**Product**
A radio-controlled, battery-driven sprayer robot on two rubber tracks.

**Who needs it, and why**
- Growers with greenhouses, vineyards and orchards, who want the operator out of the spray.
- Each order is for one grower. Row spacing and crop height differ, and growers do their own repairs.

**Goals and targets**
- Carry 200 litres and spray crop on both sides from 0.5 to 1.8 m above ground.
- Let the grower raise the whole spray pattern by 0.2 m.
- Deliver at least 18 L/min at 20 bar, with the tank kept stirred.
- Drive at 4 km/h, and climb 7 degrees with a full tank.
- Spray five tankfuls on one charge.

**Limits**
- Width 630 mm over everything: gates are 700 mm and need 35 mm clear each side.
- Length 1,600 mm, to turn at row ends.
- Empty mass 275 kg, for a light trailer.

**Safety**
- Touching anything ahead or behind stops it before a rigid part makes contact, at any speed.
- Emergency stops to ISO 13850, within reach from both ends.
- It can be towed with a flat battery.

**Surroundings**
- Mud, stones, crop chemicals and hose washing.
- Branches may catch anything tall with 100 N; nothing may stay bent.

**Must fit**
- The growers' 48 V, 50 A charger and G 3/4 drain hose.

**Volume, cost and maker**
- 60 a year, at a factory cost of €13,000.
- We are a sheet-metal and welding shop with a lathe. Tooling may cost €20,000 in all, and two fitters do the assembly.

**Design reasoning**

**What the load asks for**

The target is 275 kg empty and 475 kg full. My parts add up to an estimated 312 kg, so I size the drive and undercarriage for 512 kg, or 5,020 N.

- Climbing 7 degrees takes 610 N. Rolling takes about 500 N if I assume a tenth of the weight.
- On a climb nearly all the weight can move to the rear rollers, 2.5 kN each.
- A turn on the spot drags both tracks sideways and sets the peak torque.

**Where 200 litres can go in 630 mm**

Two 180 mm tracks at 450 mm centres use the full 630 mm and leave a gap of 270 mm. A tank in that gap, 600 mm high, would be 0.2/(0.27 × 0.6) = 1.23 m long, with no room left for battery and pump. So the tank stands above the tracks, 720 mm long, 534 mm wide and 712 mm high.

The battery could stand in line with the tank. It is 266 mm long and would stretch the 1,435 mm machine to about 1,700 mm. It goes under the tank instead, where its 43 kg also sits low. It slides out to the right on plastic strips once a side panel is off. Pump, filter and valves sit behind, under the deck. Cabinets and booms stand on the deck's rear end.

The price is height. I estimate the full centre of mass 190 mm ahead of the rear roller and 620 mm up, so the machine rears at about atan(190/620) = 17 degrees. A tilt switch warns at 6 degrees and stops the machine at 8.

**Driving without lifting the nose**

A motor with its brake is 125 + 42 = 167 mm long, and each side has only 124 mm between the machine's middle and the side frame. The motors therefore lie lengthwise and drive through bought 20:1 worm reducers.

- Speed: 3,000/20 = 150 rpm. Nine teeth of 60 mm pitch give 0.54 m a turn, so 4.9 km/h.
- Rated torque: 3.2 × 20 × 0.8 = 51 N·m a side. The 7 degree climb needs (610 + 500) × 0.086/2 = 48 N·m.
- Turn on the spot, with friction 0.6 over 593 mm of ground contact: 0.6 × 5,020 × 0.593/4/0.45 = 990 N a track. With 250 N of rolling that makes 107 N·m. The motor peaks at 150 and the reducer at 200.
- Nose lift: 5,020 × 190/620 = 1,540 N of push, or 66 N·m a side. The controllers allow 60 when both tracks push the same way. Empty, by the same estimates, the centre lies 144 mm ahead and 415 mm up, so 3,060 × 144/415 = 1,060 N, or 46 N·m, lifts the nose. The limit must fall with the tank's level; the model has no level sensor yet.

The 4 N·m brakes close when power fails and give 80 N·m at each sprocket. Holding on 7 degrees takes 26. A latching hand release frees them for towing, and its switch blocks driving until it is reset.

The sprocket is cut from 15 mm wear steel and bolted to a turned hub, so a grower replaces only the toothed plate. The 25 mm shaft is 42CrMo4. With an assumed track pull of 4 kN, 40.5 mm outside the outer bearing's middle, it bends at 4,000 × 40.5/1,534 = 106 MPa.

**Undercarriage**

Folded 4 mm side frames and track beams are welded to square tubes. Two 40 × 3 tubes run through to the beams' outer webs. The outer web takes 1.55 kN of a rear roller's 2.5 kN. Because the roller sits behind both tubes, the rear tube sees 2.74 kN at 153 mm: 420 N·m over 4,660 mm³, or 90 MPa.

Rollers are turned in one piece, so no weld is stressed at every turn. The idler has two spun dishes welded to a turned hub. It slides 40 mm on a screw to tension the track. There is no suspension, which serves the cost aim.

**Body and tank**

Floor and deck are 3 mm folded steel and the walls are 2 mm, all laser-cut, so the body needs no stamping dies. A partition keeps the tank's outlet and hose out of the battery's bay, and both bays drain.

At 60 tanks a year a blow mould would take more than the tooling budget. Rotational moulding needs one cheap mould. It asks for an even 6 mm wall, wide radii and shallow strap grooves. Two stainless straps hold the tank between folded cleats.

**Spray line**

Eight red tips at 2.7 L/min use 21.6 L/min at 20 bar. A bought 40 L/min diaphragm pump leaves 18 L/min to stir the tank. It needs 40/60,000 × 2,000,000 = 1.33 kW of hydraulic power, so its motor is 1.8 kW.

If every valve is shut, a safety valve on the pump opens at 22 bar and returns the whole flow to the tank. Pump, control unit and nozzle holders are rated for 40 bar.

The booms are half-inch stainless pipe, held in clamps that slide on two cross bars. Powered slides would save a setting done once per crop, so the cost aim rules them out.

**Power, cables and stops**

All three motors at their peak draw 86 + 72 + 72 = 230 A, under a 250 A fuse. Heavy cables run beneath the deck and enter the lower cabinet from below. Its controllers sit on a thick aluminium plate in an aluminium box. The upper cabinet holds control board, terminals and safety relay.

Two stop buttons, front feelers, rear whisker, tilt switch, brake releases and radio stop all act on both channels of that relay.

**Assembly and service**

1. Weld and coat the undercarriage and body.
2. Fit the final drives, then fit out the body on the bench and bolt it down from below.
3. Bolt on the rear struts and the front bumper's bracket, fit the running gear, and lever the tracks on with the idlers drawn back.
4. Add the rear bumper, feelers, battery, rails, tank, posts, cabinets, booms and hoses.

The sprocket's teeth run between the rear roller's flanges, so that roller is dropped to change a sprocket. The lower cabinet's lid must tip back 13 degrees to pass the boom bar.

**Check against the brief**

- 200 litres: met. The inside is about 0.7 × 0.48 × 0.7 m before rounding, or 235 litres.
- Spray height: the nozzles stand at 408 to 1,983 mm; even cover between them, at 525 mm spacing, is to be tested. Raising: met, 200 mm, up to a welded stop.
- Flow: met, 21.6 L/min at 20 bar with 18 for stirring. Whether the 10 mm jet keeps powders in suspension is to be tested, and its bore set by that, but kept wide enough for the safety valve's 40 L/min.
- Speed: met on a clear path, 4.9 km/h. Between crop rows it is to be tested, since leaves and spray may blind the front scanner and hold the machine to 0.2 m/s or less. Climb: to be tested, since 48 of 51 N·m is a thin margin on an assumed rolling resistance, and soft ground takes more. The tilt warning is already sounding there.
- Five tankfuls: 46 minutes at 43 + 48 A takes 70 of 100 Ah. To be tested with refill trips.
- Width: 630 mm nominal, with nothing to spare; the rubber edges are to be measured. A feeler that is pushed back swings its tip outward, 384 mm from a pivot 70 mm beyond the middle. It so reaches 314 mm, just inside the track's 315; a rod 6 mm longer would stand about 5 mm outside. Length: met, 1,435 mm, or about 1,480 with the rear contact bar asked for below.
- Mass: missed, about 312 kg against 275. Can the buyer's trailer carry that, or must 37 kg come out of frames, rollers and battery?
- Stop on contact: missed at speed. The brakes slow it at about 2.9 m/s², rotors included, so from 4.9 km/h it needs 1.35²/(2 × 2.9) = 0.31 m, and the feelers give 20 to 50 mm. Even the 0.2 m/s creep speed takes 0.2²/(2 × 2.9) = 7 mm, plus 14 mm if the brakes need 0.07 s to close, against 20 in the middle; down 8 degrees it takes 25. Creep must be slower, or the feelers must give more. At rest they end 12 mm inside the tracks' edges, so a thin post there meets the rubber first. At the rear one whisker guards only the middle of a rigid bumper. Feelers and whisker stand just 235 and 140 mm above ground, so a hanging pipe meets the front stop's box or the booms first. Both ends need contact strips up there, with give for the stopping distance, which aren't in the model yet. A scanner in front, still to be priced, must slow it to that lower creep speed before it touches anything; if spray or leaves blind it, the machine may only creep. Backing down 8 degrees, the slope takes 700 N of the brakes' 2 × 80/0.086 = 1,860 N and leaves 1.8 m/s². From 1.5 km/h that needs 0.42²/(2 × 1.8) = 0.05 m, and I allow 0.03 m more for the brakes to close, so a sprung contact bar with 120 mm of give must span the rear. The bar's guides, springs and switches and the scanner's type and place are still to be worked out. The model that follows has neither, and the machine isn't released without both and the upper contact strips.
- Emergency stops: one at each end, 1.24 m up in front and 1.09 m behind, within 0.3 m of the machine's ends; conformity to ISO 13850 to be tested.
- Towing: the hand releases free the brakes; how hard the worm reducers are to turn from the tracks is to be tested.
- Mud, stones and washing: to be tested. The sprockets are open and have no scrapers. The lower cabinet breathes through a sealed membrane vent, since hose water could reach the 250 A circuit through louvres. Hardly any air passes it, so the box's heating is to be tested too. Crop chemicals: not shown; the polycarbonate upper cabinet, nylon fittings and NBR seals must be checked against the growers' products.
- Branches: 100 N gives 71 MPa in the mast. A boom free to rise 264 mm would see about 210 MPa at a nozzle hole when pushed sideways, which is about the yield of its steel. A ring welded on each boom therefore meets the lower clamp's disc at 200 mm, which shortens both lever arms: 210 × 980/1,044 × 336/400 = 166 MPa. Caught from ahead, the raised boom sees 100 × 980/639 = 153 MPa. Booms, clamps, arms and posts are to be tested.
- Charger: the socket is rated for 48 V and 50 A; whether the growers' plug and its pilot contact fit is to be tested. Drain: met, with a G 3/4 double nipple in the valve. A quick coupling would spend its only G 3/4 thread in the valve and leave the hose none.
- Cost: not costed. Parts and the two fitters' hours must be priced against €13,000, the tank mould and spinning formers against €20,000. Hand-set booms, bought drives, no suspension and a single mould serve it.

One more weak spot is a dead stop while backing down 8 degrees. Reverse is therefore limited to 1.5 km/h, from which I estimate such a stop lifts the nose by 4 degrees.

design.py (build123d, millimetres) builds the pieces and their assembly, and ends with product, the parts list, where each made piece names the folder of its shop programs. Part 1 of 6:

FILE: design.py
"""Tracked, radio-controlled battery sprayer with a 200 litre tank and two upright booms.

+x points to the rear, -y is the left side. The large sheet pieces are drawn in the machine's own coordinates.
"""

import math
from functools import cache

from build123d import *


SIDES = (-1, 1)  # left, right

# Metric fasteners: pitch, across flats, bolt head, nut, nut with nylon insert, clearance hole
METRIC = {
    3: (0.5, 5.5, 2, 2.4, 4, 3.4),
    4: (0.7, 7, 2.8, 3.2, 5, 4.5),
    5: (0.8, 8, 3.5, 4.7, 6, 5.5),
    6: (1, 10, 4, 5.2, 7, 6.6),
    8: (1.25, 13, 5.3, 6.8, 9.2, 9),
    10: (1.5, 16, 6.4, 8.4, 11.4, 11),
    12: (1.75, 18, 7.5, 10.8, 14.4, 13.5),
    16: (2, 24, 10, 14.8, 19, 17.5),
}
PITCH = {d: row[0] for d, row in METRIC.items()}
CLEAR = {d: row[5] for d, row in METRIC.items()}
CLINCH = {6: (8.7, 0.9, 11, 4), 8: (10.5, 1.4, 12.7, 5.5), 10: (14, 2.2, 17.4, 7.5)}  # self-clinching nuts: hole, shank, body, height
CLINCH_HOLE = CLINCH[6][0]
GLAND_BORE = {12: 7, 16: 10, 20: 13, 25: 17}  # the thickest cable that each gland takes
END_WASHER, IDLER_SHIELD = (11, 32, 5), (11, 50, 5)  # bore, outside, thickness
AXLE_WASHER = (13, 24, 2.5)  # ISO 7089 M12
BEARING_6204 = (20, 28.6, 47, 14)  # bore, inner ring, outside, width
BEARING_6205 = (25, 33.6, 52, 15)
SEAT, GRIP, SLIP = 0.01, 0.02, 0.04  # over a bearing's bore on a k5 journal; under its outside in an N7 bore; under a bore in a slip fit
FLOAT, END_PLAY = 0.01, 0.3  # a bearing's standing ring slides on a g6 axle or in an H7 bore; one seat of each pair is this much deeper
SEAL_W, SEAL_ROOM, SEAL_SPACER = 7, 8, 9  # a DIN 3760 seal stands before each bearing, and runs on a spacer
CIRCLIP = (23.9, 1.3, 1.2)  # DIN 471 for 25: the groove's diameter and width, the ring's thickness
SHAFT_KEY = (8, 7, 40, 4)  # DIN 6885 A: width, height, length, depth in the shaft
MOTOR_KEY = (5, 5, 16, 3)

# Rubber track 180 x 60 x 34 and its wheels
TRACK_Y, TRACK_W, LINK, LINKS = 225, 180, 60, 34
BAND, TREAD = 17, 18  # carcass and lugs
WINDOW = (36, 26)  # between two steel links
GUIDE_H, GUIDE_Y = 20, (14, 31)  # inner guide lugs
IDLER_X, IDLER_R = -335, 110
IDLER_Z = BAND + TREAD + IDLER_R
ROLLER_X, ROLLER_R = (-35, 258), 55
ROLLER_Z = BAND + TREAD + ROLLER_R
SPROCKET_X, SPROCKET_Z = 355, 175
TEETH, ROOT_R, TIP_R, SPROCKET_T = 9, 77, 93, 15
WHEEL_T, RIM_Y = 3, 33  # the idlers' spun halves; their backs and the rollers' flanges clear the guide lugs
IDLER_HUB = (66, 104, 100, 6)  # diameter, length, collar's diameter and width; each dish is welded to the hub and to the collar's rim
ROLLER_HUB = (58, 134, 2 * ROLLER_R, 110)  # in one piece with the two flanges that run on the track
ROLLER_WAIST = (42, 2 * RIM_Y, 32)  # diameter, width, bore: stones pass between it and the sprocket's teeth
FLANGE_CHAMFERS = (3, 1)  # toward the guide lugs, and outside
DISH_PATH = ((IDLER_HUB[0] / 2 + 0.1, WHEEL_T), (IDLER_HUB[2] / 2, WHEEL_T), (80, RIM_Y), (IDLER_R - WHEEL_T, RIM_Y), (IDLER_R - WHEEL_T, 54))
SPIN_R = 6

# Undercarriage and track beams
FRAME_T, FRAME_Y, FRAME_LOW, FRAME_TOP = 4, 128, 104, 322
FRAME_IN = FRAME_Y - FRAME_T
FRAME_END, FRAME_FLANGE_Y = 435, 66  # its flange runs on under the pump
FRAME_NOSE, FRAME_TAB = -465, (-358, -342)  # a tab on each side locates the floor
DOUBLER_T = 6  # inside each side frame, it leads the overhung sprocket's load to the frame tubes
DOUBLER_WELD, WELD_ROOM = 3, 4  # the fillet in its hole, and the bare land between that bead and the reducer's boss
FRAME_TUBE, FRAME_TUBES = (40, 3), ((255, 175), (453, 126))  # before and behind the reducers
CROSS_BEAMS, TUBE_SEAT, VENT_D = ((55, 118), (170, 118)), 40.6, 5  # they run through to the track beams' outer webs
BEAM_X, BEAM_Y, BEAM_TOP, BEAM_LOW = (-165, 285), 302, 155, 72
BEAM_LIP, BEAM_LIP_ANGLE = 13, 50

# Tensioner
SLIDER, SLIDER_X = 40, (-422, -190)  # square bar; a bolt behind the idler draws it against the side frame once the track is set
SLIDER_Y, SLIDER_BOLT_X, SLIDER_TAPS = FRAME_IN - SLIDER / 2, -211, (22, 56)
GUIDE, GUIDE_X, GUIDE_TIE_X = (41, 49), (-283, -205), -228  # inner width and height of a channel
NOSE_X, NOSE_T, NOSE_H, TOW_SLOT = -448, 10, 70, (64, 24)  # the bar that both screws pull on: rear face, thickness, height
TENSION = (-9, 31)  # the idler's travel, rearward
IDLER_AXLE_D = 32
AXLE_TAP = 26  # thread depth in the ends of axles and shafts

# Traction drive
DRIVE_RATIO, WORM_RISE = 20, 63
REDUCER_W, REDUCER_PCD, REDUCER_FLANGE, REDUCER_BOSS = 112, 95, 95, 110
REDUCER_Y = FRAME_IN - REDUCER_W / 2
MOTOR_D, MOTOR_L, MOTOR_NECK, MOTOR_FLANGE, MOTOR_SHAFT = 130, 125, 37, 100, 14
MOTOR_X, MOTOR_Z = SPROCKET_X + REDUCER_FLANGE, SPROCKET_Z + WORM_RISE
TIE_BOLTS, TIE_SINK = [(u, v) for u in (-40, 40) for v in (-40, 40)], 15
MOTOR_BOX = (40, 22, 60)  # terminal box: side, height, distance from the flange
MOTOR_KEY_AT = (-18, MOTOR_L + 13)
BRAKE_D, BRAKE_L, BRAKE_PCD, BRAKE_DISC, BRAKE_FLANGE = 87, 42.3, 72, 6, 6
RELEASE_Z, RELEASE_SWING = 26, 8  # the pivot of the brake's hand release, and its throw toward the motor
STIRRUP_T, STIRRUP_TOP, HANDLE_TAP = 10, 61, 10
HANDLE_D, HANDLE_KNOB, HANDLE_COLLAR = 8, (18, 104), (36, 77)  # diameters, and heights from the motor's axis
HANDLE_HOLE, HANDLE_HOLE_Z = 20, 21.5  # the hole in the cover lies in the middle of the handle's throw
RELEASE_SWITCH = (20, 12, 10)
THIRDS = (90, 210, 330)
COVER_T, COVER_DEEP, COVER_LAP, COVER_ANGLES = 1.5, 66, 16, (90, 240, 300)
COVER_PATH = ((0, COVER_T), (MOTOR_D / 2 + 0.2, COVER_T), (MOTOR_D / 2 + 0.2, COVER_DEEP + COVER_T))
COVER_R = 10
HOUSING_D, HOUSING_L, HOUSING_FLANGE, HOUSING_PILOT = 66, 72, (118, 12), (75, 7)  # the pilot passes the side frame and centres the reducer
HUB_D, HUB_FLANGE, HUB_PCD = 45, (90, 12), 66
HUB_Y = (FRAME_Y + HOUSING_L - SEAL_ROOM + SEAL_SPACER, 248)
SHAFT_Y = (34, HUB_Y[1] - 1)  # its inner end slides in the reducer's hollow output
SHAFT_KEY_Y = (REDUCER_Y, 223)

# Body
SHEET, THIN = 3, 2
BODY_X, BODY_Y, DECK_Z, DECK_END = (-365, 285), 283, 620, 568
FLOOR_Z, UNDER_DECK = FRAME_TOP + SHEET, DECK_Z - SHEET
SIDE_Y = BODY_Y + THIN
TONGUE = (480, 215)  # the floor runs on under the pump: end, half width
BODY_BOLTS = [(x, s * 90) for x in (-312, -150, 120, 212) for s in SIDES]  # from below, between the tubes
PARTITION_X = 98  # a wall between the battery and the tank's outlet
DRAINS, DRAIN_D, WET_WINDOW = [(220, s * 200) for s in SIDES], 20, ((-200, 200), (335, 525))  # a leak runs out of the wet bay
BAY_DRAINS, BAY_DRAIN_D = [(x, 0) for x in (-345, 80)], 10  # at both ends of the battery's bay, between the tracks
PANEL_SCREWS = ((-315, 602), (235, 602), (-315, 342), (-196, 342), (235, 342))
PANEL_SLOTS = (((-250, 591), (156, 591)), ((-278, 381), (-278, 563)))
OUTRIGGER_X, OUTRIGGER_BOLTS = (-40, 158), [(x, 342) for x in (0, 35, 83, 118)]
SILL_Z = 354
RIB, DECK_RIB_X, POST_RIB_L = (40, 20, 2), -130, 230  # under the tank and under the posts
GUSSET_END, GUSSET_BOLT_Y = 548, 262
GUSSET_WALL_Z, GUSSET_DECK_X = (345, 420, 540), (347, 455)
GUSSET_FLANGE_Z = (FLOOR_Z + 5, 590)  # its heel and lowest bolt bear on the rear wall where the floor backs it
GUARD_T, GUARD_TUBE = 4, (583, 598)
GUARD_BOLTS = ((369, 600), (439, 600), (535, 600), (535, 572))
BAR = (22, 2)  # guard tube and boom bars
RAIL_Y, RAIL_TOP = 247, 740
RAIL_SCREWS = [(x, s * 266) for s in SIDES for x in (-285, -100, 85)]
UPRIGHT_BOLTS = ((-346, 678), (-346, 712))
UPRIGHT_FOOT, UPRIGHT_LEAN, UPRIGHT_H, UPRIGHT_KNEE, UPRIGHT_TOP_W = (-376, 0, 628), 3, 676, 108, 120
KNEE_RIB, KNEE_RIB_AT, KNEE_RIB_LEAN = (230, 16, 6), (208, 130), 10  # behind the upright, it bridges the gap between the flanges
FRONT_BOX_V, ANTENNA_AT = (622, 512), (15, 34)  # up the upright; antenna: across, behind the front face
CAMERA_Z, SOCKET_AT = 588, (-135, 370)

# Battery
BATTERY, BATTERY_X, BATTERY_Y = (266, 220), -165, (-272, 248)  # length and height; it slides out to the right on two runners
BUFFER_D, BUFFER_H, BUFFER_TAP = 40, 30, 10  # they hold the runners above the sill
RUNNER_X, RUNNER_Z, BUFFER_Y = 112, FLOOR_Z + BUFFER_H, (-200, 200)  # x from the battery's middle
STRIP, STRIP_Y, STRIP_SCREW_Y, STRIP_BEVEL = (30, 6), (-268, 242), (-245, -10, 225), 60
BATTERY_Z = RUNNER_Z + SHEET + STRIP[1]
LOCK_Z, LOCK_PIN, LOCK_BOLT_X, LOCK_T = 384, (108, 12), 157, 4  # two pins hold its far end, two bolts its near end
POLE_D, POLE_L, POLE_KEY, PLUG_AXIS, PLUG_REACH = 20, 14, (24, 4), 23, 40
PLUS_POLE, MINUS_POLE, CHARGE_POLE = (200, 470), (150, 520), (200, 470)  # y and z, within reach from the right side
MAIN_FUSE_AT, FUSE_PLATE_T = (66, 218, 460), 4

# Tank
MAT_T = 4
TANK_X, TANK_Z, TANK_WALL = -3, (DECK_Z + MAT_T, 1336), 6
TANK_HALF_L, TANK_HALF_W, WAIST_Z = 360, 267, 950
WAIST_R, END_R, SHOULDER_R, EDGE_R = 900, 4000, 55, 40
UPPER_LEAN, LOWER_LEAN = 10, 12
TAPER_FROM, END_TAPER = 254, 18  # beyond the straps the sides draw in
STRAP_X, STRAP_W, STRAP_T, STRAP_BOLT_Z = (TANK_X - 215, TANK_X + 215), 28, 1.5, 804
GROOVE_W, GROOVE_DEEP, GROOVE_SLOPE = 42, 5, 12
RECESS, RECESS_Z = (100, 44), 1172
STRAP_Y = TANK_HALF_W - GROOVE_DEEP
EYE_T = 9
LID_D, LID_HOLE, COLLAR_T, COLLAR_PCD = 356, 296, 5, 326
GASKET, GASKET_GAP, GASKET_HOLE = (297, 336, 2), 1.6, 3.8  # squeezed by a fifth; its holes grip the screws
OUTLET_AT, OUTLET_HOLE, OUTLET_ROOM = (145, -135), 34, 80
BACKING, BACKING_ARC = (306, 342, 4), 58  # four tapped segments under the tank's roof take the collar's screws
CLEAT_X, CLEAT_W, CLEAT_LEG, CLEAT_LEAN = (322, 347), 240, 66, 4  # from the tank's middle; they stop it before and behind
STUD_FLANGE = (9, 1)  # ISO 13918 PT M8
EYE_Y = STRAP_Y + STRAP_T + STUD_FLANGE[1] + EYE_T / 2
RETURN_X, RETURN_HOLE, RETURN_RISE = 278, 22, 42

# Pump bay
PUMP_AT, PUMP_RATIO, PUMP_MOTOR_L = (402, -20, 450), 5.5, 155
PUMP_HEAD_Y = 125  # from the gearbox flange
PUMP_BOLTS, PUMP_FOOT_T = [(a * 62, y) for a in SIDES for y in (45, 205)], 14
BAY_X, FILTER_Z, VALVE_Z = 555, 478, 357
FILTER_Y, FILTER_INLET_Y = (-272, 0), -25
BRACKET_X, BRACKET_Y = 502, (-200, -92)
BRACKET_BOLTS = [(450, y) for y in (-185, -142)]
FILTER_BOLTS = [(-115, FILTER_Z + v) for v in (-20, 20)]
VALVE_BOLTS = [(OUTLET_AT[1] + u, VALVE_Z) for u in (-31, 31)]
MANIFOLD_X, MANIFOLD_Z, MANIFOLD_END = 545, 585, 165
REGULATOR_Y, SECTION_Y, SECTION_Z, HANGER_Y = -228, (8, 42), 545, (-155, 155)  # the boom hoses pass between the booms
RETURN_AT = (372, 75)  # where the return hose comes down behind the tank
RETURN_PASS = (32, 9)  # it passes the deck in its bend: the hole, and how far that lies behind
SUCTION_HOSE, PRESSURE_HOSE, RETURN_HOSE = (25, 33), (12, 18), (16, 22)  # bore, outside
RETURN_BORE, JET_D = 13, 10  # the return's fittings and the agitator's jet let the safety valve discharge freely
SAFETY_AT, SAFETY_PORT, SAFETY_LIFT = (355, 180, 497), (27, 14), 4  # the safety valve's seat on the pump; its tail: along, out
RELIEF_Y = 115  # where its hose joins the return to the tank
BARB, PLASTIC_TAP = 28, 15  # a hose tail; an M6 thread in plastic

# Cabinet frame, mast and cabinets
POST, POST_X, POST_Y, POST_TOP = (40, 2), 405, 160, 1280
FOOT_T = 6
SLEEVE, SLEEVE_HOLE = (10, 1.5), 10.1  # welded in where a bolt goes through a square tube
FOOT_BOLTS = ((-35, 38), (40, 38))  # from the post's middle, rearward and outward
TIE, TIE_Z, TIE_HOLE = (3.6, 1.2), (1008, 1159), (5, 12)  # cable ties on the left post; the hole for each, and how far behind the post's middle
CROSS_Z = 1215
MAST, MAST_TOP, MAST_BOLT_Y = (25, 2), 1542, 35
LIGHT_D, LIGHT_Z = 70, (1512, 1652, 1700, 1721, 1768, 1786)
BOX, BOX_SCREW_V = (105, 105, 42, 16), 36  # small boxes: width, height, base, lid
MAST_BOX = (POST_X + 17, 0, 1438)
MAST_GLAND_U, MAST_GLAND_W = (-22, 22), 22
CABINET, CABINET_Z = (360, 300, 90, 45), (778, 1083)
CABINET_X = POST_X + POST[0] / 2
CABINET_BOLTS = [(s * POST_Y, v) for s in SIDES for v in (-105, 105)]
BOX_WALL, PLATE_T = 3, 8  # the mounting plates lie flat on the back, and lead the controllers' 70 W into the aluminium box
PLATE_TOP = BOX_WALL + PLATE_T
LID_W = CABINET[2] + CABINET[3]
PANEL_HOLE, GAUGE_HOLE = 22.3, 52.3  # IEC 60947-5-1 buttons, two-inch instruments
BUTTON_U, BUTTON_V = (-134, -91, -48), (114, 62)
GAUGES, BUZZER_AT, STOP_AT = ((41, 97), (117, 97)), (111, 27), (-10, 5)
ISOLATOR_AT, VENT_AT, FUSE_CAPS = (-91, 50), (49, 50), ((-27, 39), (-27, 61))  # on the left wall: up, out from the back
POWER_GLAND_U, MOTOR_GLAND_U, POWER_GLAND_W = (-70, -30, 10), (-100, -60, -20), (30, 70)  # two rows
SIGNAL_GLAND_U, SIGNAL_GLAND_V = [-125 + 25 * k for k in range(7)], -112
CONTROLLER_U, CONTROLLER_V, CONTROLLER_EAR = (-100, 0, 100), 62, 59
CONVERTER_AT, CONTACTOR_AT, SMALL_EAR = (20, -72), (115, -78), 32
DIN_V, DIN_SCREW_U, RELAY_U = -52, (-138, 110), 75
TILT_SWITCH, TILT_AT = (44, 50, 24), (85, 62)
BOARD, BOARD_AT, STANDOFF = (160, 100, 1.6), (-55, 48), 10
BOARD_HOLES = [(u, s * 45) for u in (-75, 0, 75) for s in SIDES]

# Cable ways
HARNESS_X, HARNESS_Z, MAINS_Z = 378, 592, 552
HARNESS_WAYS = ((-100, HARNESS_Z), (-72, HARNESS_Z), (-12, HARNESS_Z))  # riser, feelers, camera
REAR_WALL_WAYS = ((POWER_GLAND_U[0], MAINS_Z), (POWER_GLAND_U[1], MAINS_Z), *HARNESS_WAYS)
PARTITION_WAYS = (REAR_WALL_WAYS[0], (POWER_GLAND_U[1], MINUS_POLE[1]), *HARNESS_WAYS)
FEELER_WAY, RISER_WAY = (-60, 560), (-347, -200)  # sealed glands into the battery's bay, neither above the charging socket
GROMMET_HOLE, M16_HOLE = 20, 16.3
BOX_GLANDS = [(s * 37, 15) for s in SIDES]  # in the back of a front box

# Booms
BAR_X, BAR_Z, ARM_Y, ARM_T, ARM_H = 612, (797, 1256), 238, 4, 40
ARM_BOLT_X, ARM_BOLT_V = (400, 435), (-11, 11)  # at the post, at the arm
BOOM, BOOM_Y, BOOM_Z = (21.3, 2.6), 198, (372, 2036)  # half-inch pipe, G 1/2 at both ends
BOOM_RAISE, BOOM_STOP = 200, (BOOM[0] + 0.3, 36, 5)  # a ring welded on the boom meets the lower clamp's disc: bore, outside, thickness
BOOM_THREAD = (20.955, 1.814, 14)  # G 1/2 to ISO 228: outside, pitch, length
BOOM_GASKET, BOOM_GAP = (12, 18.5, 2), 1.6  # squeezed by a fifth on each end of the pipe
CLAMP, CLAMP_BOLT_V, CLAMP_COVER = (48, 30, 35), 16.5, 3  # DIN 3015-1, group 3
DISC_D, DISC_T, SADDLE_BOLT_U, SADDLE_T, SADDLE_GAP = 60, 8, 22, 2, 1.5
DISC_X = BAR_X + CLAMP[2] / 2
BOOM_X = DISC_X + DISC_T + BOOM[0] / 2
STATION_Z = [408 + 525 * k for k in range(4)]
SPIGOT_HOLE = 7.2
TURRET_APEX, TURRET_TILT, TURRET_SEAT, CAP_SEAT = 20, 25, 38, 52
STRAP_SCREW_Y = 16
ELBOW_DROP = 26

# Bumpers
BUMPER_T = 4
FEELER_AT, FEELER_D, FEELER_R = (-520, 70, 235), 8, 24  # each rod turns on a switch at the other side of the middle
FEELER_CRANK, FEELER_SET = 90, 10  # it is cranked this far ahead of its pivot, and set up or down to pass the other
FEELER_TAIL, FEELER_NECK, FEELER_RUN, FEELER_TIP, FEELER_DROP = 13, 25, 190, 95, 15  # pushed back, the tip stays inside the track's edge
FRONT_PLATE_X, FRONT_PLATE_Z, FRONT_LEG_HOLES = (-540, -468), 190, [-382 - 22 * k for k in range(6)]
FRONT_LEG_Z = 209
SWITCH_W, SWITCH_SCREWS = 30, ((38, -10), (38, 10))  # EN 50047 limit switch
REAR_BAR_X, REAR_BAR_Z, REAR_BAR_H = 726, 187, 30
REAR_BOLTS, REAR_BAR_HOLES = ((495, 117), (517, 117)), (-57, -33, 33, 57)
WHISKER_AT = (728, 0, 140)
STRUT_X, STRUT_HEAD, STRUT_BOLT_Y = (468, 486), (456, TONGUE[0]), 110  # the rear bumper hangs from the floor on two strips

EX, EY, EZ = Vector(1, 0, 0), Vector(0, 1, 0), Vector(0, 0, 1)
CUT, KEEP = Mode.SUBTRACT, Mode.INTERSECT
BASE = (Align.CENTER, Align.CENTER, Align.MIN)


# ---------------------------------------------------------------- features


def at(point, way=EZ, across=None):
    """A place whose z points along way."""
    if across is None:
        across = EY if abs(way.X) > 0.9 else EX
    return Plane(point, across, way).location


def polar(r, angle):
    return r * math.cos(math.radians(angle)), r * math.sin(math.radians(angle))


def circle_of(d, count, first=45):
    return [polar(d / 2, first + 360 * k / count) for k in range(count)]


def side_plane(y):
    """Sketch plane of a side plate; its x and y are the machine's x and z."""
    return Plane.XZ.offset(-y)


def contour(*corners, mode=Mode.ADD):
    """A polygon in the open sketch; a third number rounds that corner."""
    Polygon(*[corner[:2] for corner in corners], align=None, mode=mode)
    for x, y, radius in (corner for corner in corners if len(corner) == 3):
        fillet(vertices().sort_by_distance((x, y, 0))[0], radius)


def pane(xs, ys, radius=0, mode=Mode.ADD):
    """A rectangle between limits in the open sketch."""
    with Locations((sum(xs) / 2, sum(ys) / 2)):
        size = abs(xs[1] - xs[0]), abs(ys[1] - ys[0])
        RectangleRounded(*size, radius, mode=mode) if radius else Rectangle(*size, mode=mode)


def pierce(d, points):
    """Round holes in the open sketch."""
    with Locations(*points):
        Circle(d / 2, mode=CUT)


def slot(start, end, width):
    middle = ((start[0] + end[0]) / 2, (start[1] + end[1]) / 2)
    SlotCenterPoint(middle, end, width, mode=CUT)


def block(xs, ys, zs, mode=Mode.ADD):
    with Locations((sum(xs) / 2, sum(ys) / 2, sum(zs) / 2)):
        Box(abs(xs[1] - xs[0]), abs(ys[1] - ys[0]), abs(zs[1] - zs[0]), mode=mode)


def peg(d, start, length, way=EZ, mode=Mode.ADD):
    with Locations(at(start, way)):
        Cylinder(d / 2, length, align=BASE, mode=mode)


def holes(d, starts, length, way=EZ):
    with Locations(*[at(start, way) for start in starts]):
        Cylinder(d / 2, length, align=BASE, mode=CUT)


def pipe(d, start, end, mode=Mode.ADD):
    with Locations(Plane(start, z_dir=end - start).location):
        Cylinder(d / 2, (end - start).length, align=BASE, mode=mode)


def tapped(d, start, way, depth):
    """A blind thread; the core hole runs three pitches deeper and ends in the drill's point."""
    core, drilled = round(d - PITCH[d] + 0.01, 1), depth + 3 * PITCH[d]
    peg(d, start, depth, way, CUT)
    peg(core, start, drilled, way, CUT)
    with Locations(at(Vector(start) + way * drilled, way)):
        Cone(core / 2, 0, core / 2 * math.tan(math.radians(20)), align=BASE, mode=CUT)


def hexagon(flats, start, length, way=EZ, mode=Mode.ADD):
    with BuildSketch(Plane(at(start, way))) as section:
        RegularPolygon(flats / 2, 6, major_radius=False)
    extrude(section.sketch, amount=length, mode=mode)


def turn(*rows, mode=Mode.ADD):
    """Revolves an outline of (diameter, z) or (diameter, z, corner radius) about z."""
    with BuildSketch(Plane.XZ) as section:
        contour(*[(row[0] / 2, *row[1:]) for row in rows])
    revolve(section.sketch, Axis.Z, mode=mode)


def lead_in(size):
    """Chamfers every rim at both ends of a turned piece."""
    rims = edges().filter_by(GeomType.CIRCLE).group_by(Axis.Z)
    chamfer(rims[0] + rims[-1], size)


def keyway(key, d, z):
    """A closed keyway toward +x in a shaft along z."""
    with BuildSketch(Plane.YZ.offset(d / 2 - key[3])) as seat:
        with Locations((0, z)):
            SlotOverall(key[2], key[0], rotation=90)
    extrude(seat.sketch, amount=key[1], mode=CUT)


def key_top(key, d):
    """How far the keyway in a hub reaches from the axis."""
    return d / 2 - key[3] + key[1] + 0.3


def keyed_bore(key, d, zs):
    peg(d, (0, 0, zs[0]), zs[1] - zs[0], mode=CUT)
    block((0, key_top(key, d)), (-key[0] / 2, key[0] / 2), zs, CUT)


def fold(middle, out, up, width, t, leg=0, angle=90, taper=0):
    """A bend of inner radius t on a plate's edge, and the flat leg after it.

    middle lies on the face toward which it folds; out points off the plate; taper widens the leg along the edge.
    """
    along = out.cross(up)
    with BuildSketch(Plane(middle, along, out)) as edge:
        with Locations((0, t / 2)):
            Rectangle(width, t)
    hinge = Axis(Vector(middle) + up * t, along)
    revolve(edge.sketch, hinge, angle)
    if leg:
        inside = up.rotate(Axis((0, 0, 0), along), angle)
        with BuildSketch(Plane(hinge.position - inside * 2 * t, along, inside)) as flat:
            contour((-width / 2, 0), (width / 2, 0), (width / 2, leg + taper, 3), (-width / 2, leg - taper, 3))
        extrude(flat.sketch, amount=t, dir=inside)


def spun(path, radius, t):
    """A spun shell; path is its inside."""
    with BuildPart() as shell:
        with BuildSketch(Plane.XZ):
            with BuildLine():
                FilletPolyline(*path, radius=radius)
                offset(amount=t, side=Side.RIGHT)
            make_face()
        revolve(axis=Axis.Z)
    return shell.part


def box_tube(section, length):
    """Tube along z; section is its side, or its width and height, and its wall."""
    wide, high, wall = section[0], section[-2], section[-1]
    with BuildPart() as tube:
        with BuildSketch():
            RectangleRounded(wide, high, 2 * wall)
            RectangleRounded(wide - 2 * wall, high - 2 * wall, wall, mode=CUT)
        extrude(amount=length)
    return tube.part


def round_tube(section, length):
    with BuildPart() as tube:
        with BuildSketch():
            Circle(section[0] / 2)
            Circle(section[0] / 2 - section[1], mode=CUT)
        extrude(amount=length)
    return tube.part


# ---------------------------------------------------------------- standard parts


def hex_head(d, height):
    flats = METRIC[d][1]
    hexagon(flats, (0, 0, 0), height)
    turn((0, 0), (1.2 * flats, 0), (1.2 * flats, height - 0.06 * flats), (flats - 0.1, height), (0, height), mode=KEEP)


def shank(d, length):
    turn((0, 0), (d, 0), (d, 0.5 - length), (d - 1, -length), (0, -length))


@cache
def make_bolt(d, length):
    """ISO 4017"""
    with BuildPart() as bolt:
        hex_head(d, METRIC[d][2])
        shank(d, length)
    return bolt.part


@cache
def make_cap_screw(d, length):
    """ISO 4762"""
    with BuildPart() as screw:
        peg({4: 7, 6: 10}[d], (0, 0, 0), d)
        hexagon(d - 1, (0, 0, d / 2), d / 2, mode=CUT)
        shank(d, length)
    return screw.part


@cache
def make_pan_screw(d, length):
    """ISO 7045"""
    head, high = {3: (5.6, 2.4), 4: (8, 3.1), 5: (9.5, 3.7)}[d]
    with BuildPart() as screw:
        turn((0, 0), (head, 0), (head, high, high / 2), (0, high))
        with Locations((0, 0, high)):
            Box(d, 0.8, high, mode=CUT)
            Box(0.8, d, high, mode=CUT)
        shank(d, length)
    return screw.part


@cache
def make_button_screw():
    """ISO 7380 M8 x 12"""
    with BuildPart() as screw:
        turn((0, 0), (14, 0), (14, 0.7), (11, 3.2, 5), (5.8, 4.4), (0, 4.4))
        hexagon(5, (0, 0, 1.8), 3, mode=CUT)
        shank(8, 12)
    return screw.part


SUNK_HEAD, SUNK_BELOW = 9, 0.5  # ISO 10642 M4


@cache
def make_sunk_screw(length):
    with BuildPart() as screw:
        turn((0, 0), (SUNK_HEAD, 0), (0, -SUNK_HEAD / 2))
        shank(4, length)
        hexagon(2.5, (0, 0, 0), 1.6, -EZ, CUT)
    return screw.part


@cache
def make_weld_stud():
    """ISO 13918 PT M8 x 20"""
    with BuildPart() as stud:
        peg(STUD_FLANGE[0], (0, 0, 0), STUD_FLANGE[1])
        turn((0, 0), (8, 0), (8, 19.3), (6.6, 20), (0, 20))
    return stud.part


@cache
def make_set_screw(d, length):
    """ISO 4026"""
    with BuildPart() as screw:
        shank(d, length)
        hexagon(d / 2, (0, 0, 0), d / 2, -EZ, CUT)
    return screw.part


@cache
def make_lock_nut(d):
    """ISO 10511"""
    with BuildPart() as nut:
        hex_head(d, METRIC[d][3])
        peg(0.9 * METRIC[d][1], (0, 0, 0), METRIC[d][4])
        peg(d, (0, 0, 0), METRIC[d][4], mode=CUT)
    return nut.part


@cache
def make_nut(d, high):
    """ISO 4032 and ISO 4035"""
    with BuildPart() as nut:
        hex_head(d, high)
        peg(d, (0, 0, 0), high, mode=CUT)
    return nut.part


@cache
def make_clinch_nut(d):
    hole, sunk, body, high = CLINCH[d]
    with BuildPart() as nut:
        turn((d, -sunk), (hole, -sunk), (hole, 0), (body, 0), (body, high), (d, high))
    return nut.part


@cache
def make_ring(bore, outside, high):
    """Washers, spacers and the backnuts of panel parts."""
    with BuildPart() as ring:
        turn((bore, 0), (outside, 0), (outside, high), (bore, high))
    return ring.part


@cache
def make_backnut(bore, flats, high):
    with BuildPart() as nut:
        hexagon(flats, (0, 0, 0), high)
        peg(bore, (0, 0, 0), high, mode=CUT)
    return nut.part


def make_inner_ring(bearing):
    return make_ring(bearing[0], bearing[1], bearing[3])


def make_outer_ring(bearing):
    return make_ring(bearing[1] + 0.6, bearing[2], bearing[3])


@cache
def make_seal(shaft, bore):
    """DIN 3760 AS; its dust lip faces +z."""
    case, lip = bore + 0.2, shaft - 0.4
    with BuildPart() as seal:
        turn((case, 0), (case, SEAL_W), (lip, SEAL_W), (shaft + 2, 5), (lip, 2), (shaft + 4, 1), (shaft + 5, 5), (bore - 3, 5), (bore - 3, 0))
    return seal.part


@cache
def make_circlip():
    inner = CIRCLIP[0] / 2
    with BuildPart() as clip:
        with BuildSketch():
            with Locations((0, 0.6)):
                Circle(inner + 2.4)
            pane((-6.1, 6.1), (-inner - 3.2, -8), 1)
            Circle(inner, mode=CUT)
            pane((-2.1, 2.1), (-2 * inner, 0), mode=CUT)
            pierce(2, [(s * 4.1, -inner - 1.4) for s in SIDES])
        extrude(amount=CIRCLIP[2])
    return clip.part


@cache
def make_key(key):
    """Its underside lies on x = 0, its length along z."""
    with BuildPart() as bar:
        with BuildSketch(Plane.YZ):
            SlotOverall(key[2], key[0], rotation=90)
        extrude(amount=key[1])
    return bar.part


@cache
def make_gland(d):
    """Nylon cable gland M d x 1.5, its dome nut drawn tight."""
    with BuildPart() as gland:
        hexagon(d + 4, (0, 0, 0), 5)
        hexagon(d + 4, (0, 0, 7), 9)
        turn((0, -9), (d, -9), (d, 6), (d + 3, 6), (d + 3, d + 6, 5), (0, d + 6))
        peg(GLAND_BORE[d], (0, 0, -9), d + 15, mode=CUT)
    return gland.part


@cache
def make_grommet(t, tail=0):
    with BuildPart() as grommet:
        turn((15, 2), (26, 2), (26, 0), (GROMMET_HOLE, 0), (GROMMET_HOLE, -t), (23, -t), (GROMMET_HOLE - 1, -t - 3), (15, -t - 3))
        if tail:
            turn((15, 0), (GROMMET_HOLE - 1, 0), (GROMMET_HOLE - 1, -tail), (15, -tail))
    return grommet.part


@cache
def make_hose_clip(hose):
    """Worm-drive clip DIN 3017."""
    with BuildPart() as clip:
        peg(hose[1] + 1.6, (0, 0, -4.5), 9)
        peg(9, (hose[1] / 2 + 4.6, -9, 0), 18, EY)
        hexagon(7, (hose[1] / 2 + 4.6, 9, 0), 4, EY)
        peg(hose[1], (0, 0, -5), 10, mode=CUT)
    return clip.part


# ---------------------------------------------------------------- tracks and wheels

WRAP = ((SPROCKET_X, SPROCKET_Z, ROOT_R), (ROLLER_X[1], ROLLER_Z, ROLLER_R), (IDLER_X, IDLER_Z, IDLER_R))
CORD = TEETH * LINK / (2 * math.pi) - ROOT_R  # the steel cords lie this deep in the carcass


def run_normal(a, b):
    """Angle of the outward normal of the straight run from wheel a to wheel b."""
    dx, dz = b[0] - a[0], b[1] - a[1]
    return math.degrees(math.atan2(dz, dx) + math.acos((a[2] - b[2]) / math.hypot(dx, dz)))


TOOTH_PHASE = run_normal(WRAP[-1], WRAP[0])


def track_line(out):
    """Arcs and runs round the wheels, from the top of the sprocket, out beyond the track's inner face."""
    line = []
    for k, wheel in enumerate(WRAP):
        after = WRAP[(k + 1) % len(WRAP)]
        on, off = run_normal(WRAP[k - 1], wheel), run_normal(wheel, after)
        rim = [Vector(wheel[:2]) + Vector(polar(wheel[2] + out, a)) for a in (on, on - (on - off) % 360 / 2, off)]
        line += [Edge.make_three_point_arc(*rim), Edge.make_line(rim[2], Vector(after[:2]) + Vector(polar(after[2] + out, off)))]
    return line


def link_places(shift):
    """One place for each link on the inner face: x along the track, z outward."""
    line, places = track_line(CORD), []
    for k in range(LINKS):
        rest = (k + shift) * sum(edge.length for edge in line) / LINKS
        for edge in line:
            if rest <= edge.length:
                break
            rest -= edge.length
        point, way = edge @ (rest / edge.length), edge % (rest / edge.length)
        out = Vector(-way.Y, 0, way.X)
        places.append(at(Vector(point.X, 0, point.Y) - out * CORD, out, Vector(way.X, 0, way.Y)))
    return places


def tread_lug(side):
    """Straight at the track's edge, swept back toward its middle."""
    with BuildPart() as lug:
        for z, half in ((BAND - 9, 21), (BAND + TREAD + 1, 9)):
            spine = ((-9, TRACK_W / 2 + 1), (-9, 58), (9, 36), (9, WINDOW[1] / 2 + 2))
            with BuildSketch(Plane.XY.offset(z)):
                Polygon(*[(u - half, side * v) for u, v in spine], *[(u + half, side * v) for u, v in spine[::-1]], align=None)
        loft()
    return lug.part


def guide_lug(side):
    with BuildPart() as lug:
        with BuildSketch(Plane.XY.offset(3)):
            pane((-14, 14), (side * GUIDE_Y[0], side * GUIDE_Y[1]))
        with BuildSketch(Plane.XY.offset(-GUIDE_H)):
            pane((-6, 6), (side * (GUIDE_Y[0] + 2), side * (GUIDE_Y[1] - 7)))
        loft()
    return lug.part


@cache
def make_track():
    with BuildPart() as track:
        with BuildSketch(Plane.XZ):
            add(Face(Wire(track_line(BAND))))
            add(Face(Wire(track_line(0))), mode=CUT)
        extrude(amount=TRACK_W / 2, both=True)
        for side, shift in zip(SIDES, (0.25, 0.75)):
            lug, guide = tread_lug(side), guide_lug(side)
            add([place * lug for place in link_places(shift)] + [place * guide for place in link_places(0.5)])
        with Locations(*link_places(0)):
            Box(*WINDOW, 2 * (BAND + TREAD), mode=CUT)
        with BuildSketch(Plane.XZ):
            add(Face(Wire(track_line(BAND + TREAD))))
        extrude(amount=TRACK_W / 2, both=True, mode=KEEP)
    return track.part


def seat_depths(bearing):
    """Inboard and outboard; the outboard bearing stops on its inner ring, just short of the hub's shoulder."""
    return bearing[3] + SEAL_ROOM, bearing[3] + SEAL_ROOM + END_PLAY


def wheel_hub(hub, bearing, waist=None):
    """+z is outboard."""
    d, length, collar, collar_w = hub
    relief = bearing[2] - 7  # clears the inner ring
    with BuildPart() as body:
        peg(d, (0, 0, -length / 2), length)
        peg(collar, (0, 0, -collar_w / 2), collar_w)
        if waist:
            turn((waist[0], -waist[1] / 2), (collar + 2, -waist[1] / 2), (collar + 2, waist[1] / 2), (waist[0], waist[1] / 2), mode=CUT)
            for size, width in zip(FLANGE_CHAMFERS, (waist[1], collar_w)):
                rims = edges().filter_by(GeomType.CIRCLE).group_by(SortBy.RADIUS)[-1]
                chamfer([rim for rim in rims if math.isclose(abs(rim.arc_center.Z), width / 2)], size)
        peg(waist[2] if waist else relief, (0, 0, -length / 2), length, mode=CUT)
        for s, deep in zip(SIDES, seat_depths(bearing)):
            peg(relief, (0, 0, s * length / 2), deep + 2, -s * EZ, CUT)
            peg(bearing[2] - GRIP, (0, 0, s * length / 2), deep, -s * EZ, CUT)
        lead_in(0.8)
    return body.part


@cache
def make_idler_hub():
    return wheel_hub(IDLER_HUB, BEARING_6205)


@cache
def make_roller_hub():
    return wheel_hub(ROLLER_HUB, BEARING_6204, ROLLER_WAIST)


@cache
def make_idler_dish():
    return spun(DISH_PATH, SPIN_R, WHEEL_T)


IDLER_SPAN, ROLLER_SPAN = IDLER_HUB[1] - 2 * SEAL_ROOM, ROLLER_HUB[1] - 2 * SEAL_ROOM  # over both bearings
IDLER_FACE = (TRACK_Y - IDLER_SPAN / 2, TRACK_Y + IDLER_SPAN / 2)
IDLER_AXLE_Y = (SLIDER_Y - SLIDER / 2 + 1, IDLER_FACE[1] + SEAL_SPACER - 0.5)
BEAM_INSIDE = (FRAME_Y + FRAME_T, BEAM_Y - FRAME_T)
ROLLER_AXLE_Y = (BEAM_INSIDE[0] + 0.5, BEAM_INSIDE[1] - 0.5)
IDLER_SHOULDER = SLIDER_Y + SLIDER / 2
ROLLER_COLLAR = (26, ROLLER_SPAN - 2 * BEARING_6204[3])
SPACER, ROLLER_SPACER = (25.2, 32), (20.2, 28)  # bore, outside
IDLER_SPACER_L = IDLER_SPAN - 2 * BEARING_6205[3]
ROLLER_SPACER_L = [abs(y - TRACK_Y) - ROLLER_SPAN / 2 for y in BEAM_INSIDE]  # the short one is faced to suit the welded beam


@cache
def make_idler_axle():
    """z is the distance from the machine's middle, as for the other axles."""
    start, end = IDLER_AXLE_Y
    with BuildPart() as axle:
        peg(BEARING_6205[0] - SLIP, (0, 0, start), IDLER_SHOULDER - start)
        peg(IDLER_AXLE_D, (0, 0, IDLER_SHOULDER), IDLER_FACE[0] - IDLER_SHOULDER)
        chamfer(edges().group_by(Axis.Z)[-1], 1)  # leads the seal on
        peg(BEARING_6205[0] - FLOAT, (0, 0, IDLER_FACE[0]), end - IDLER_FACE[0])
        lead_in(1)
        tapped(10, (0, 0, start), EZ, AXLE_TAP)
        tapped(10, (0, 0, end), -EZ, AXLE_TAP)
    return axle.part


@cache
def make_spacer(section, length):
    with BuildPart() as spacer:
        add(make_ring(*section, length))
        lead_in(0.5)
    return spacer.part


@cache
def make_cut_washer(bore, outside, t):
    with BuildPart() as washer:
        with BuildSketch():
            Circle(outside / 2)
            pierce(bore, [(0, 0)])
        extrude(amount=t)
    return washer.part


@cache
def make_roller_axle():
    start, end = ROLLER_AXLE_Y
    collar, length = ROLLER_COLLAR
    with BuildPart() as axle:
        peg(BEARING_6204[0] - FLOAT, (0, 0, start), end - start)
        peg(collar, (0, 0, TRACK_Y - length / 2), length)
        lead_in(1)
        tapped(12, (0, 0, start), EZ, AXLE_TAP)
        tapped(12, (0, 0, end), -EZ, AXLE_TAP)
    return axle.part


@cache
def make_sprocket():
    with BuildPart() as sprocket:
        with BuildSketch():
            Circle(ROOT_R)
            with PolarLocations(0, TEETH):
                Polygon((ROOT_R - 6, -19), (TIP_R, -8), (TIP_R, 8), (ROOT_R - 6, 19), align=None)
            fillet(vertices(), 5)
            pierce(HUB_D + 0.4, [(0, 0)])
        extrude(amount=SPROCKET_T)
        holes(CLEAR[8], circle_of(HUB_PCD, 4), SPROCKET_T)
    return sprocket.part


HUB_FLANGE_Y = TRACK_Y - SPROCKET_T / 2 - HUB_FLANGE[1]


@cache
def make_sprocket_hub():
    with BuildPart() as hub:
        peg(HUB_D, (0, 0, HUB_Y[0]), HUB_Y[1] - HUB_Y[0])
        peg(HUB_FLANGE[0], (0, 0, HUB_FLANGE_Y), HUB_FLANGE[1])
        peg(BEARING_6205[0], (0, 0, HUB_Y[0]), HUB_Y[1] - HUB_Y[0], mode=CUT)
        lead_in(0.5)
        keyed_bore(SHAFT_KEY, BEARING_6205[0], HUB_Y)
        holes(8, [(*p, HUB_FLANGE_Y) for p in circle_of(HUB_PCD, 4)], HUB_FLANGE[1])
    return hub.part


DRIVE_COLLAR = 31
DRIVE_BEARING_Y = (FRAME_Y - 2, FRAME_Y + HOUSING_L - SEAL_ROOM - BEARING_6205[3])
HOUSING_SEATS = (DRIVE_BEARING_Y[0] + BEARING_6205[3] - FRAME_Y + HOUSING_PILOT[1], seat_depths(BEARING_6205)[1])  # depths from its two ends


@cache
def make_drive_shaft():
    d, width, groove = BEARING_6205[0], BEARING_6205[3], DRIVE_BEARING_Y[0] - CIRCLIP[1]
    with BuildPart() as shaft:
        peg(d - SLIP, (0, 0, SHAFT_Y[0]), SHAFT_Y[1] - SHAFT_Y[0])
        peg(d + SEAT, (0, 0, DRIVE_BEARING_Y[0]), DRIVE_BEARING_Y[1] + width - DRIVE_BEARING_Y[0])
        peg(DRIVE_COLLAR, (0, 0, DRIVE_BEARING_Y[0] + width), DRIVE_BEARING_Y[1] - DRIVE_BEARING_Y[0] - width)
        lead_in(1)
        turn((CIRCLIP[0], groove), (d + 1, groove), (d + 1, DRIVE_BEARING_Y[0]), (CIRCLIP[0], DRIVE_BEARING_Y[0]), mode=CUT)
        tapped(10, (0, 0, SHAFT_Y[1]), -EZ, AXLE_TAP)
        for y in SHAFT_KEY_Y:
            keyway(SHAFT_KEY, d, y)
    return shaft.part


@cache
def make_bearing_housing():
    """Its flange lies on z = 0."""
    with BuildPart() as housing:
        peg(HOUSING_D, (0, 0, 0), HOUSING_L)
        peg(HOUSING_FLANGE[0], (0, 0, 0), HOUSING_FLANGE[1])
        peg(HOUSING_PILOT[0], (0, 0, 0), HOUSING_PILOT[1], -EZ)
        peg(BEARING_6205[2] - 7, (0, 0, 0), HOUSING_L, mode=CUT)
        peg(BEARING_6205[2] + FLOAT, (0, 0, -HOUSING_PILOT[1]), HOUSING_SEATS[0], mode=CUT)
        peg(BEARING_6205[2] + FLOAT, (0, 0, HOUSING_L), HOUSING_SEATS[1], -EZ, CUT)
        lead_in(0.8)
        holes(CLEAR[8], circle_of(REDUCER_PCD, 4), HOUSING_FLANGE[1])
    return housing.part


# ---------------------------------------------------------------- undercarriage


def tube_seats():
    """Their upper edges bear on the cross beams."""
    with Locations(*[(x, z - (TUBE_SEAT - FRAME_TUBE[0]) / 2) for x, z in CROSS_BEAMS]):
        RectangleRounded(TUBE_SEAT, TUBE_SEAT, 2 * FRAME_TUBE[1] - 1, mode=CUT)


def make_right_side_frame():
    """The body is bolted on its flange and the reducer inside; the track beam is welded outside."""
    t, flat = FRAME_T, FRAME_Y - 2 * FRAME_T
    top, tail = FRAME_TOP - 2 * t, REAR_BOLTS[-1][0] + 12
    front, flange = BODY_X[0], FRAME_TAB[1] + 7
    with BuildPart() as frame:
        with BuildSketch(side_plane(FRAME_IN)):
            contour((front, top), (front, 250, 15), (-420, 232, 10), (FRAME_NOSE, 185, 10), (FRAME_NOSE, FRAME_LOW, 6), (tail, FRAME_LOW, 6),
                    (tail, 132, 6), (484, 152, 6), (FRAME_END, 152, 15), (FRAME_END, top))
            pane(FRAME_TAB, (top - 10, FLOOR_Z + 3), 3)
            slot((IDLER_X + TENSION[0], IDLER_Z), (IDLER_X + TENSION[1], IDLER_Z), IDLER_AXLE_D + 0.6)
            slot((SLIDER_BOLT_X + TENSION[0] - 1, IDLER_Z), (SLIDER_BOLT_X + TENSION[1] + 1, IDLER_Z), CLEAR[12])
            tube_seats()
            pierce(HOUSING_PILOT[0] + 0.5, [(SPROCKET_X, SPROCKET_Z)])
            pierce(CLEAR[8], [(SPROCKET_X + u, SPROCKET_Z + v) for u, v in circle_of(REDUCER_PCD, 4)])
            pierce(CLEAR[6], [*REAR_BOLTS, *[(x, FRONT_LEG_Z) for x in FRONT_LEG_HOLES[:2]]])
        extrude(amount=t, dir=EY)
        fold(((flange + FRAME_END) / 2, FRAME_IN, top), EZ, -EY, FRAME_END - flange, t, flat - FRAME_FLANGE_Y)
        holes(CLEAR[10], [(x, y, FRAME_TOP) for x, y in BODY_BOLTS if y > 0], t, -EZ)
    return frame.part


def make_left_side_frame():
    return mirror(make_right_side_frame(), Plane.XZ)


@cache
def make_doubler():
    """Its x and y are the machine's x and z; it is welded round its edge and in its hole, clear of the reducer's seat."""
    (front, high), (rear, low), reach = *FRAME_TUBES, FRAME_TUBE[0] / 2 + 5
    end, top = FRAME_END - 4, FRAME_TOP - 14
    with BuildPart() as doubler:
        with BuildSketch():
            contour((front - reach, FRAME_LOW, 4), (rear + reach, FRAME_LOW, 4), (rear + reach, low + reach, 4), (end, low + reach, 15), (end, top, 6),
                    (300, top, 10), (front - reach, high + reach + 5, 10))
            pierce(REDUCER_BOSS + 2 * (WELD_ROOM + DOUBLER_WELD), [(SPROCKET_X, SPROCKET_Z)])
        extrude(amount=DOUBLER_T)
    return doubler.part


FRAME_TUBE_L, CROSS_BEAM_L, GUIDE_TIE_L = 2 * (FRAME_IN - DOUBLER_T), 2 * (BEAM_Y - FRAME_T), 2 * (FRAME_IN - GUIDE[1])


@cache
def make_cross_tube(length):
    """Both its ends are welded shut, so it is vented on its underside, which is +y."""
    with BuildPart() as tube:
        add(box_tube(FRAME_TUBE, length))
        peg(VENT_D, (0, 0, length / 2), FRAME_TUBE[0], EY, CUT)
    return tube.part

@cache
def make_guide():
    """A channel along x with its back on z = 0; its legs are welded to the side frame."""
    t, length, flat = FRAME_T, GUIDE_X[1] - GUIDE_X[0], GUIDE[0] / 2 - FRAME_T
    with BuildPart() as guide:
        block((-length / 2, length / 2), (-flat, flat), (0, t))
        for s in SIDES:
            fold((0, s * flat, t), s * EY, EZ, length, t, GUIDE[1] - 2 * t)
    return guide.part


SLIDER_L = SLIDER_X[1] - SLIDER_X[0]
SLIDER_BOLT = (SLIDER / 2, 0, SLIDER_BOLT_X - SLIDER_X[0])


@cache
def make_slider():
    with BuildPart() as slider:
        with BuildSketch():
            RectangleRounded(SLIDER, SLIDER, 1)
        extrude(amount=SLIDER_L)
        peg(BEARING_6205[0], (-SLIDER / 2, 0, IDLER_X - SLIDER_X[0]), SLIDER, EX, CUT)
        tapped(16, (0, 0, 0), EZ, SLIDER_TAPS[1])
        tapped(12, SLIDER_BOLT, -EX, SLIDER_TAPS[0])
    return slider.part


def make_nose_bar():
    """Welded between the side frames; its slot takes a tow hook or a lashing."""
    with BuildPart() as bar:
        with BuildSketch():
            Rectangle(2 * FRAME_IN, NOSE_H)
            pierce(CLEAR[16], [(s * SLIDER_Y, 0) for s in SIDES])
            SlotOverall(*TOW_SLOT, mode=CUT)
        extrude(amount=NOSE_T)
    return bar.part


def make_right_beam():
    t = FRAME_T
    flat, top = (FRAME_Y + 2 * t, BEAM_Y - 2 * t), BEAM_TOP - 2 * t
    middle, length = sum(BEAM_X) / 2, BEAM_X[1] - BEAM_X[0]
    axles = [(x, ROLLER_Z) for x in ROLLER_X]
    with BuildPart() as beam:
        with BuildSketch(Plane.XY.offset(BEAM_TOP - t)):
            pane(BEAM_X, flat)
            pane((252, 320), (TRACK_Y - 18, TRACK_Y + 60), 10, CUT)  # room for the sprocket, and to draw it off its shaft
        extrude(amount=t)
        for y, out in zip(flat, (-EY, EY)):
            fold((middle, y, BEAM_TOP - t), out, -EZ, length, t)
            with BuildSketch(side_plane(y + out.Y * t)):
                pane(BEAM_X, (BEAM_LOW, top))
                pierce(CLEAR[12], axles)
                if out.Y < 0:
                    tube_seats()
            extrude(amount=t, dir=out)
        fold((middle, BEAM_Y, BEAM_LOW), -EZ, EY, length, t, BEAM_LIP, BEAM_LIP_ANGLE)
    return beam.part


def make_left_beam():
    return mirror(make_right_beam(), Plane.XZ)


# ---------------------------------------------------------------- motors, reducers and brakes (bought)

REDUCER_TAPS = [(u, s * REDUCER_W / 2, v) for s in SIDES for u, v in circle_of(REDUCER_PCD, 4)]
BRAKE_SCREWS = [polar(BRAKE_PCD / 2, a) for a in THIRDS]
COVER_SCREWS = [Vector(*polar(1, a), 0) for a in COVER_ANGLES]
MOTOR_PILOT, INPUT_COLLAR = (70, 2.5), (42, 10, 12)


def motor_seat(face, way):
    """The flange of a reducer that takes the motor."""
    with BuildSketch(Plane(at(face, way))) as flange:
        RectangleRounded(MOTOR_FLANGE, MOTOR_FLANGE, 10)
        pierce(6, TIE_BOLTS)
    extrude(flange.sketch, amount=-12)
    peg(MOTOR_PILOT[0] + 0.05, face, MOTOR_PILOT[1] + 0.5, -way, CUT)
    peg(INPUT_COLLAR[0] + 0.2, Vector(face) - way * (INPUT_COLLAR[1] - 0.05), INPUT_COLLAR[2] + 0.1, -way, CUT)


@cache
def make_reducer_case():
    """Size 063 worm reducer; the output runs along y, the worm above it along x."""
    with BuildPart() as case:
        with BuildSketch(Plane.XZ):
            RectangleRounded(144, 144, 36)
        extrude(amount=43, both=True)
        peg(REDUCER_BOSS, (0, -REDUCER_W / 2, 0), REDUCER_W, EY)
        peg(66, (-75, 0, WORM_RISE), 75 + REDUCER_FLANGE - 6, EX)
        motor_seat((REDUCER_FLANGE, 0, WORM_RISE), EX)
        peg(108, (0, -16.1, 0), 32.2, EY, CUT)
        peg(40.1, (0, -REDUCER_W / 2, 0), REDUCER_W, EY, CUT)
        peg(24.1, (REDUCER_FLANGE, 0, WORM_RISE), 150, -EX, CUT)
        for s in SIDES:
            peg(HOUSING_PILOT[0] + 0.05, (0, s * REDUCER_W / 2, 0), 4, -s * EY, CUT)
        for tap in REDUCER_TAPS:
            peg(8, tap, 17, EY * -math.copysign(1, tap[1]), CUT)
    return case.part


@cache
def make_reducer_wheel():
    with BuildPart() as wheel:
        peg(40, (0, 0, 0.5 - REDUCER_W / 2), REDUCER_W - 1)
        peg(104, (0, 0, -16), 32)
        keyed_bore(SHAFT_KEY, BEARING_6205[0], (-REDUCER_W / 2, REDUCER_W / 2))
    return wheel.part


def input_shaft(d, length):
    """A reducer's hollow input, in the motor's coordinates."""
    with BuildPart() as shaft:
        peg(24, (0, 0, -4), 30, -EZ)
        peg(d, (0, 0, -4), length, -EZ)
        peg(INPUT_COLLAR[0], (0, 0, -INPUT_COLLAR[1]), INPUT_COLLAR[2], -EZ)
        keyed_bore(MOTOR_KEY, MOTOR_SHAFT, (-30, 0))
    return shaft.part


@cache
def make_reducer_worm():
    return input_shaft(20, 145.9)


@cache
def make_motor_case(length):
    """Its flange lies on z = 0; the stator is wound in it."""
    side, high, z = MOTOR_BOX
    with BuildPart() as case:
        with BuildSketch():
            RectangleRounded(MOTOR_FLANGE, MOTOR_FLANGE, 10)
        extrude(amount=MOTOR_NECK)
        turn((0, MOTOR_NECK), (MOTOR_D, MOTOR_NECK, 2), (MOTOR_D, length, 1), (0, length))
        peg(MOTOR_PILOT[0], (0, 0, 0), MOTOR_PILOT[1], -EZ)
        block((-side / 2, side / 2), (60, MOTOR_D / 2 + high), (z - side / 2, z + side / 2))
        peg(71, (0, 0, 19.9), length - 39.8, mode=CUT)
        peg(MOTOR_SHAFT + 0.1, (0, 0, -MOTOR_PILOT[1]), length + MOTOR_PILOT[1], mode=CUT)
        holes(CLEAR[6], TIE_BOLTS, length)
        holes(11, [(*p, length) for p in TIE_BOLTS], TIE_SINK, -EZ)
        if length == MOTOR_L:
            holes(4, [(*p, length) for p in BRAKE_SCREWS], 10, -EZ)
            for way in COVER_SCREWS:
                with Locations(Plane(way * MOTOR_D / 2 + EZ * (length - COVER_LAP / 2), z_dir=-way).location):
                    Cylinder(2, 9, align=BASE, mode=CUT)
    return case.part


@cache
def make_motor_rotor(length):
    tail = 24 if length == MOTOR_L else 0  # carries the brake
    with BuildPart() as rotor:
        peg(MOTOR_SHAFT, (0, 0, -29), length + tail + 29)
        peg(70, (0, 0, 20), length - 40)
        for z in MOTOR_KEY_AT[: 2 if tail else 1]:
            keyway(MOTOR_KEY, MOTOR_SHAFT, z)
    return rotor.part


@cache
def make_brake_flange():
    """The steel face that the disc is pressed on."""
    with BuildPart() as flange:
        add(make_ring(31, BRAKE_D, BRAKE_FLANGE))
        holes(CLEAR[4], BRAKE_SCREWS, BRAKE_FLANGE)
    return flange.part


@cache
def make_brake_body():
    """Coil, springs and armature plate, on three sleeves."""
    plate = BRAKE_FLANGE + BRAKE_DISC
    with BuildPart() as body:
        turn((31, plate), (BRAKE_D - 1, plate), (BRAKE_D - 1, plate + 6), (BRAKE_D, plate + 6), (BRAKE_D, BRAKE_L, 1), (31, BRAKE_L))
        for p in BRAKE_SCREWS:
            peg(8, (*p, BRAKE_FLANGE), BRAKE_DISC)
        holes(CLEAR[4], BRAKE_SCREWS, BRAKE_L)
        for s in SIDES:
            peg(6.1, (s * BRAKE_D / 2, 0, RELEASE_Z), 8, -s * EX, CUT)
    return body.part


@cache
def make_brake_disc():
    with BuildPart() as disc:
        peg(BRAKE_PCD - 12, (0, 0, BRAKE_FLANGE), BRAKE_DISC)
        peg(28, (0, 0, 4), 18)
        keyed_bore(MOTOR_KEY, MOTOR_SHAFT, (4, 22))
    return disc.part


@cache
def make_brake_lever():
    """Hand release: a stirrup that latches with the armature drawn back, so that a dead machine can be towed."""
    inner = BRAKE_D / 2 + 2.5
    with BuildPart() as lever:
        with BuildSketch(Plane.XY.offset(RELEASE_Z - STIRRUP_T / 2)):
            Circle(inner + 3)
            pane((-7, 7), (0, STIRRUP_TOP), 2)
            Circle(inner, mode=CUT)
            pane((-BRAKE_D, BRAKE_D), (-BRAKE_D, -6), mode=CUT)
        extrude(amount=STIRRUP_T)
        for s in SIDES:
            peg(6, (s * (inner + 1), 0, RELEASE_Z), 11.4, -s * EX)
        peg(6, (0, STIRRUP_TOP, RELEASE_Z), HANDLE_TAP + 2, -EY, CUT)
    return lever.part


@cache
def make_brake_handle():
    """It is screwed into the stirrup through the cover; z is the distance from the motor's axis."""
    (knob, top), (collar, low) = HANDLE_KNOB, HANDLE_COLLAR
    with BuildPart() as handle:
        peg(6, (0, 0, STIRRUP_TOP), HANDLE_TAP, -EZ)
        turn((0, STIRRUP_TOP), (HANDLE_D, STIRRUP_TOP), (HANDLE_D, low), (collar, low), (collar, low + 1.5), (knob - 6, low + 1.5), (knob, top, 5), (0, top))
    return handle.part


RELEASE_SWITCH_Z = RELEASE_Z + STIRRUP_T / 2 + 1


@cache
def make_release_switch():
    """It sits on the brake's body; the stirrup holds its plunger in only while the brake is free to close."""
    wide, high, deep = RELEASE_SWITCH
    with BuildPart() as switch:
        block((-wide / 2, wide / 2), (BRAKE_D / 2 - 2, BRAKE_D / 2 + high), (RELEASE_SWITCH_Z, RELEASE_SWITCH_Z + deep))
        peg(4, (0, BRAKE_D / 2 + high - 3, RELEASE_SWITCH_Z), 1, -EZ)
        peg(BRAKE_D, (0, 0, 0), BRAKE_L, mode=CUT)
    return switch.part


@cache
def make_handle_wiper():
    """A sponge washer that the handle's collar squeezes onto the cover; it slides with the handle, and keeps the hole covered."""
    d, top = HANDLE_COLLAR
    with BuildPart() as wiper:
        peg(d, (0, top, RELEASE_Z), 20, -EY)
        peg(HANDLE_D, (0, top, RELEASE_Z), 20, -EY, CUT)
        peg(2 * (COVER_PATH[-1][0] + COVER_T), (0, 0, 0), 2 * RELEASE_Z, mode=CUT)
    return wiper.part


COVER_END = COVER_T + COVER_DEEP - COVER_LAP  # from the motor's tail
COVER_SCREW_Z, COVER_HANDLE_Z = COVER_END + COVER_LAP / 2, COVER_END - HANDLE_HOLE_Z
COVER_HOLES = [Vector(way.X, -way.Y, 0) for way in COVER_SCREWS]  # the cover lies upside down on the motor
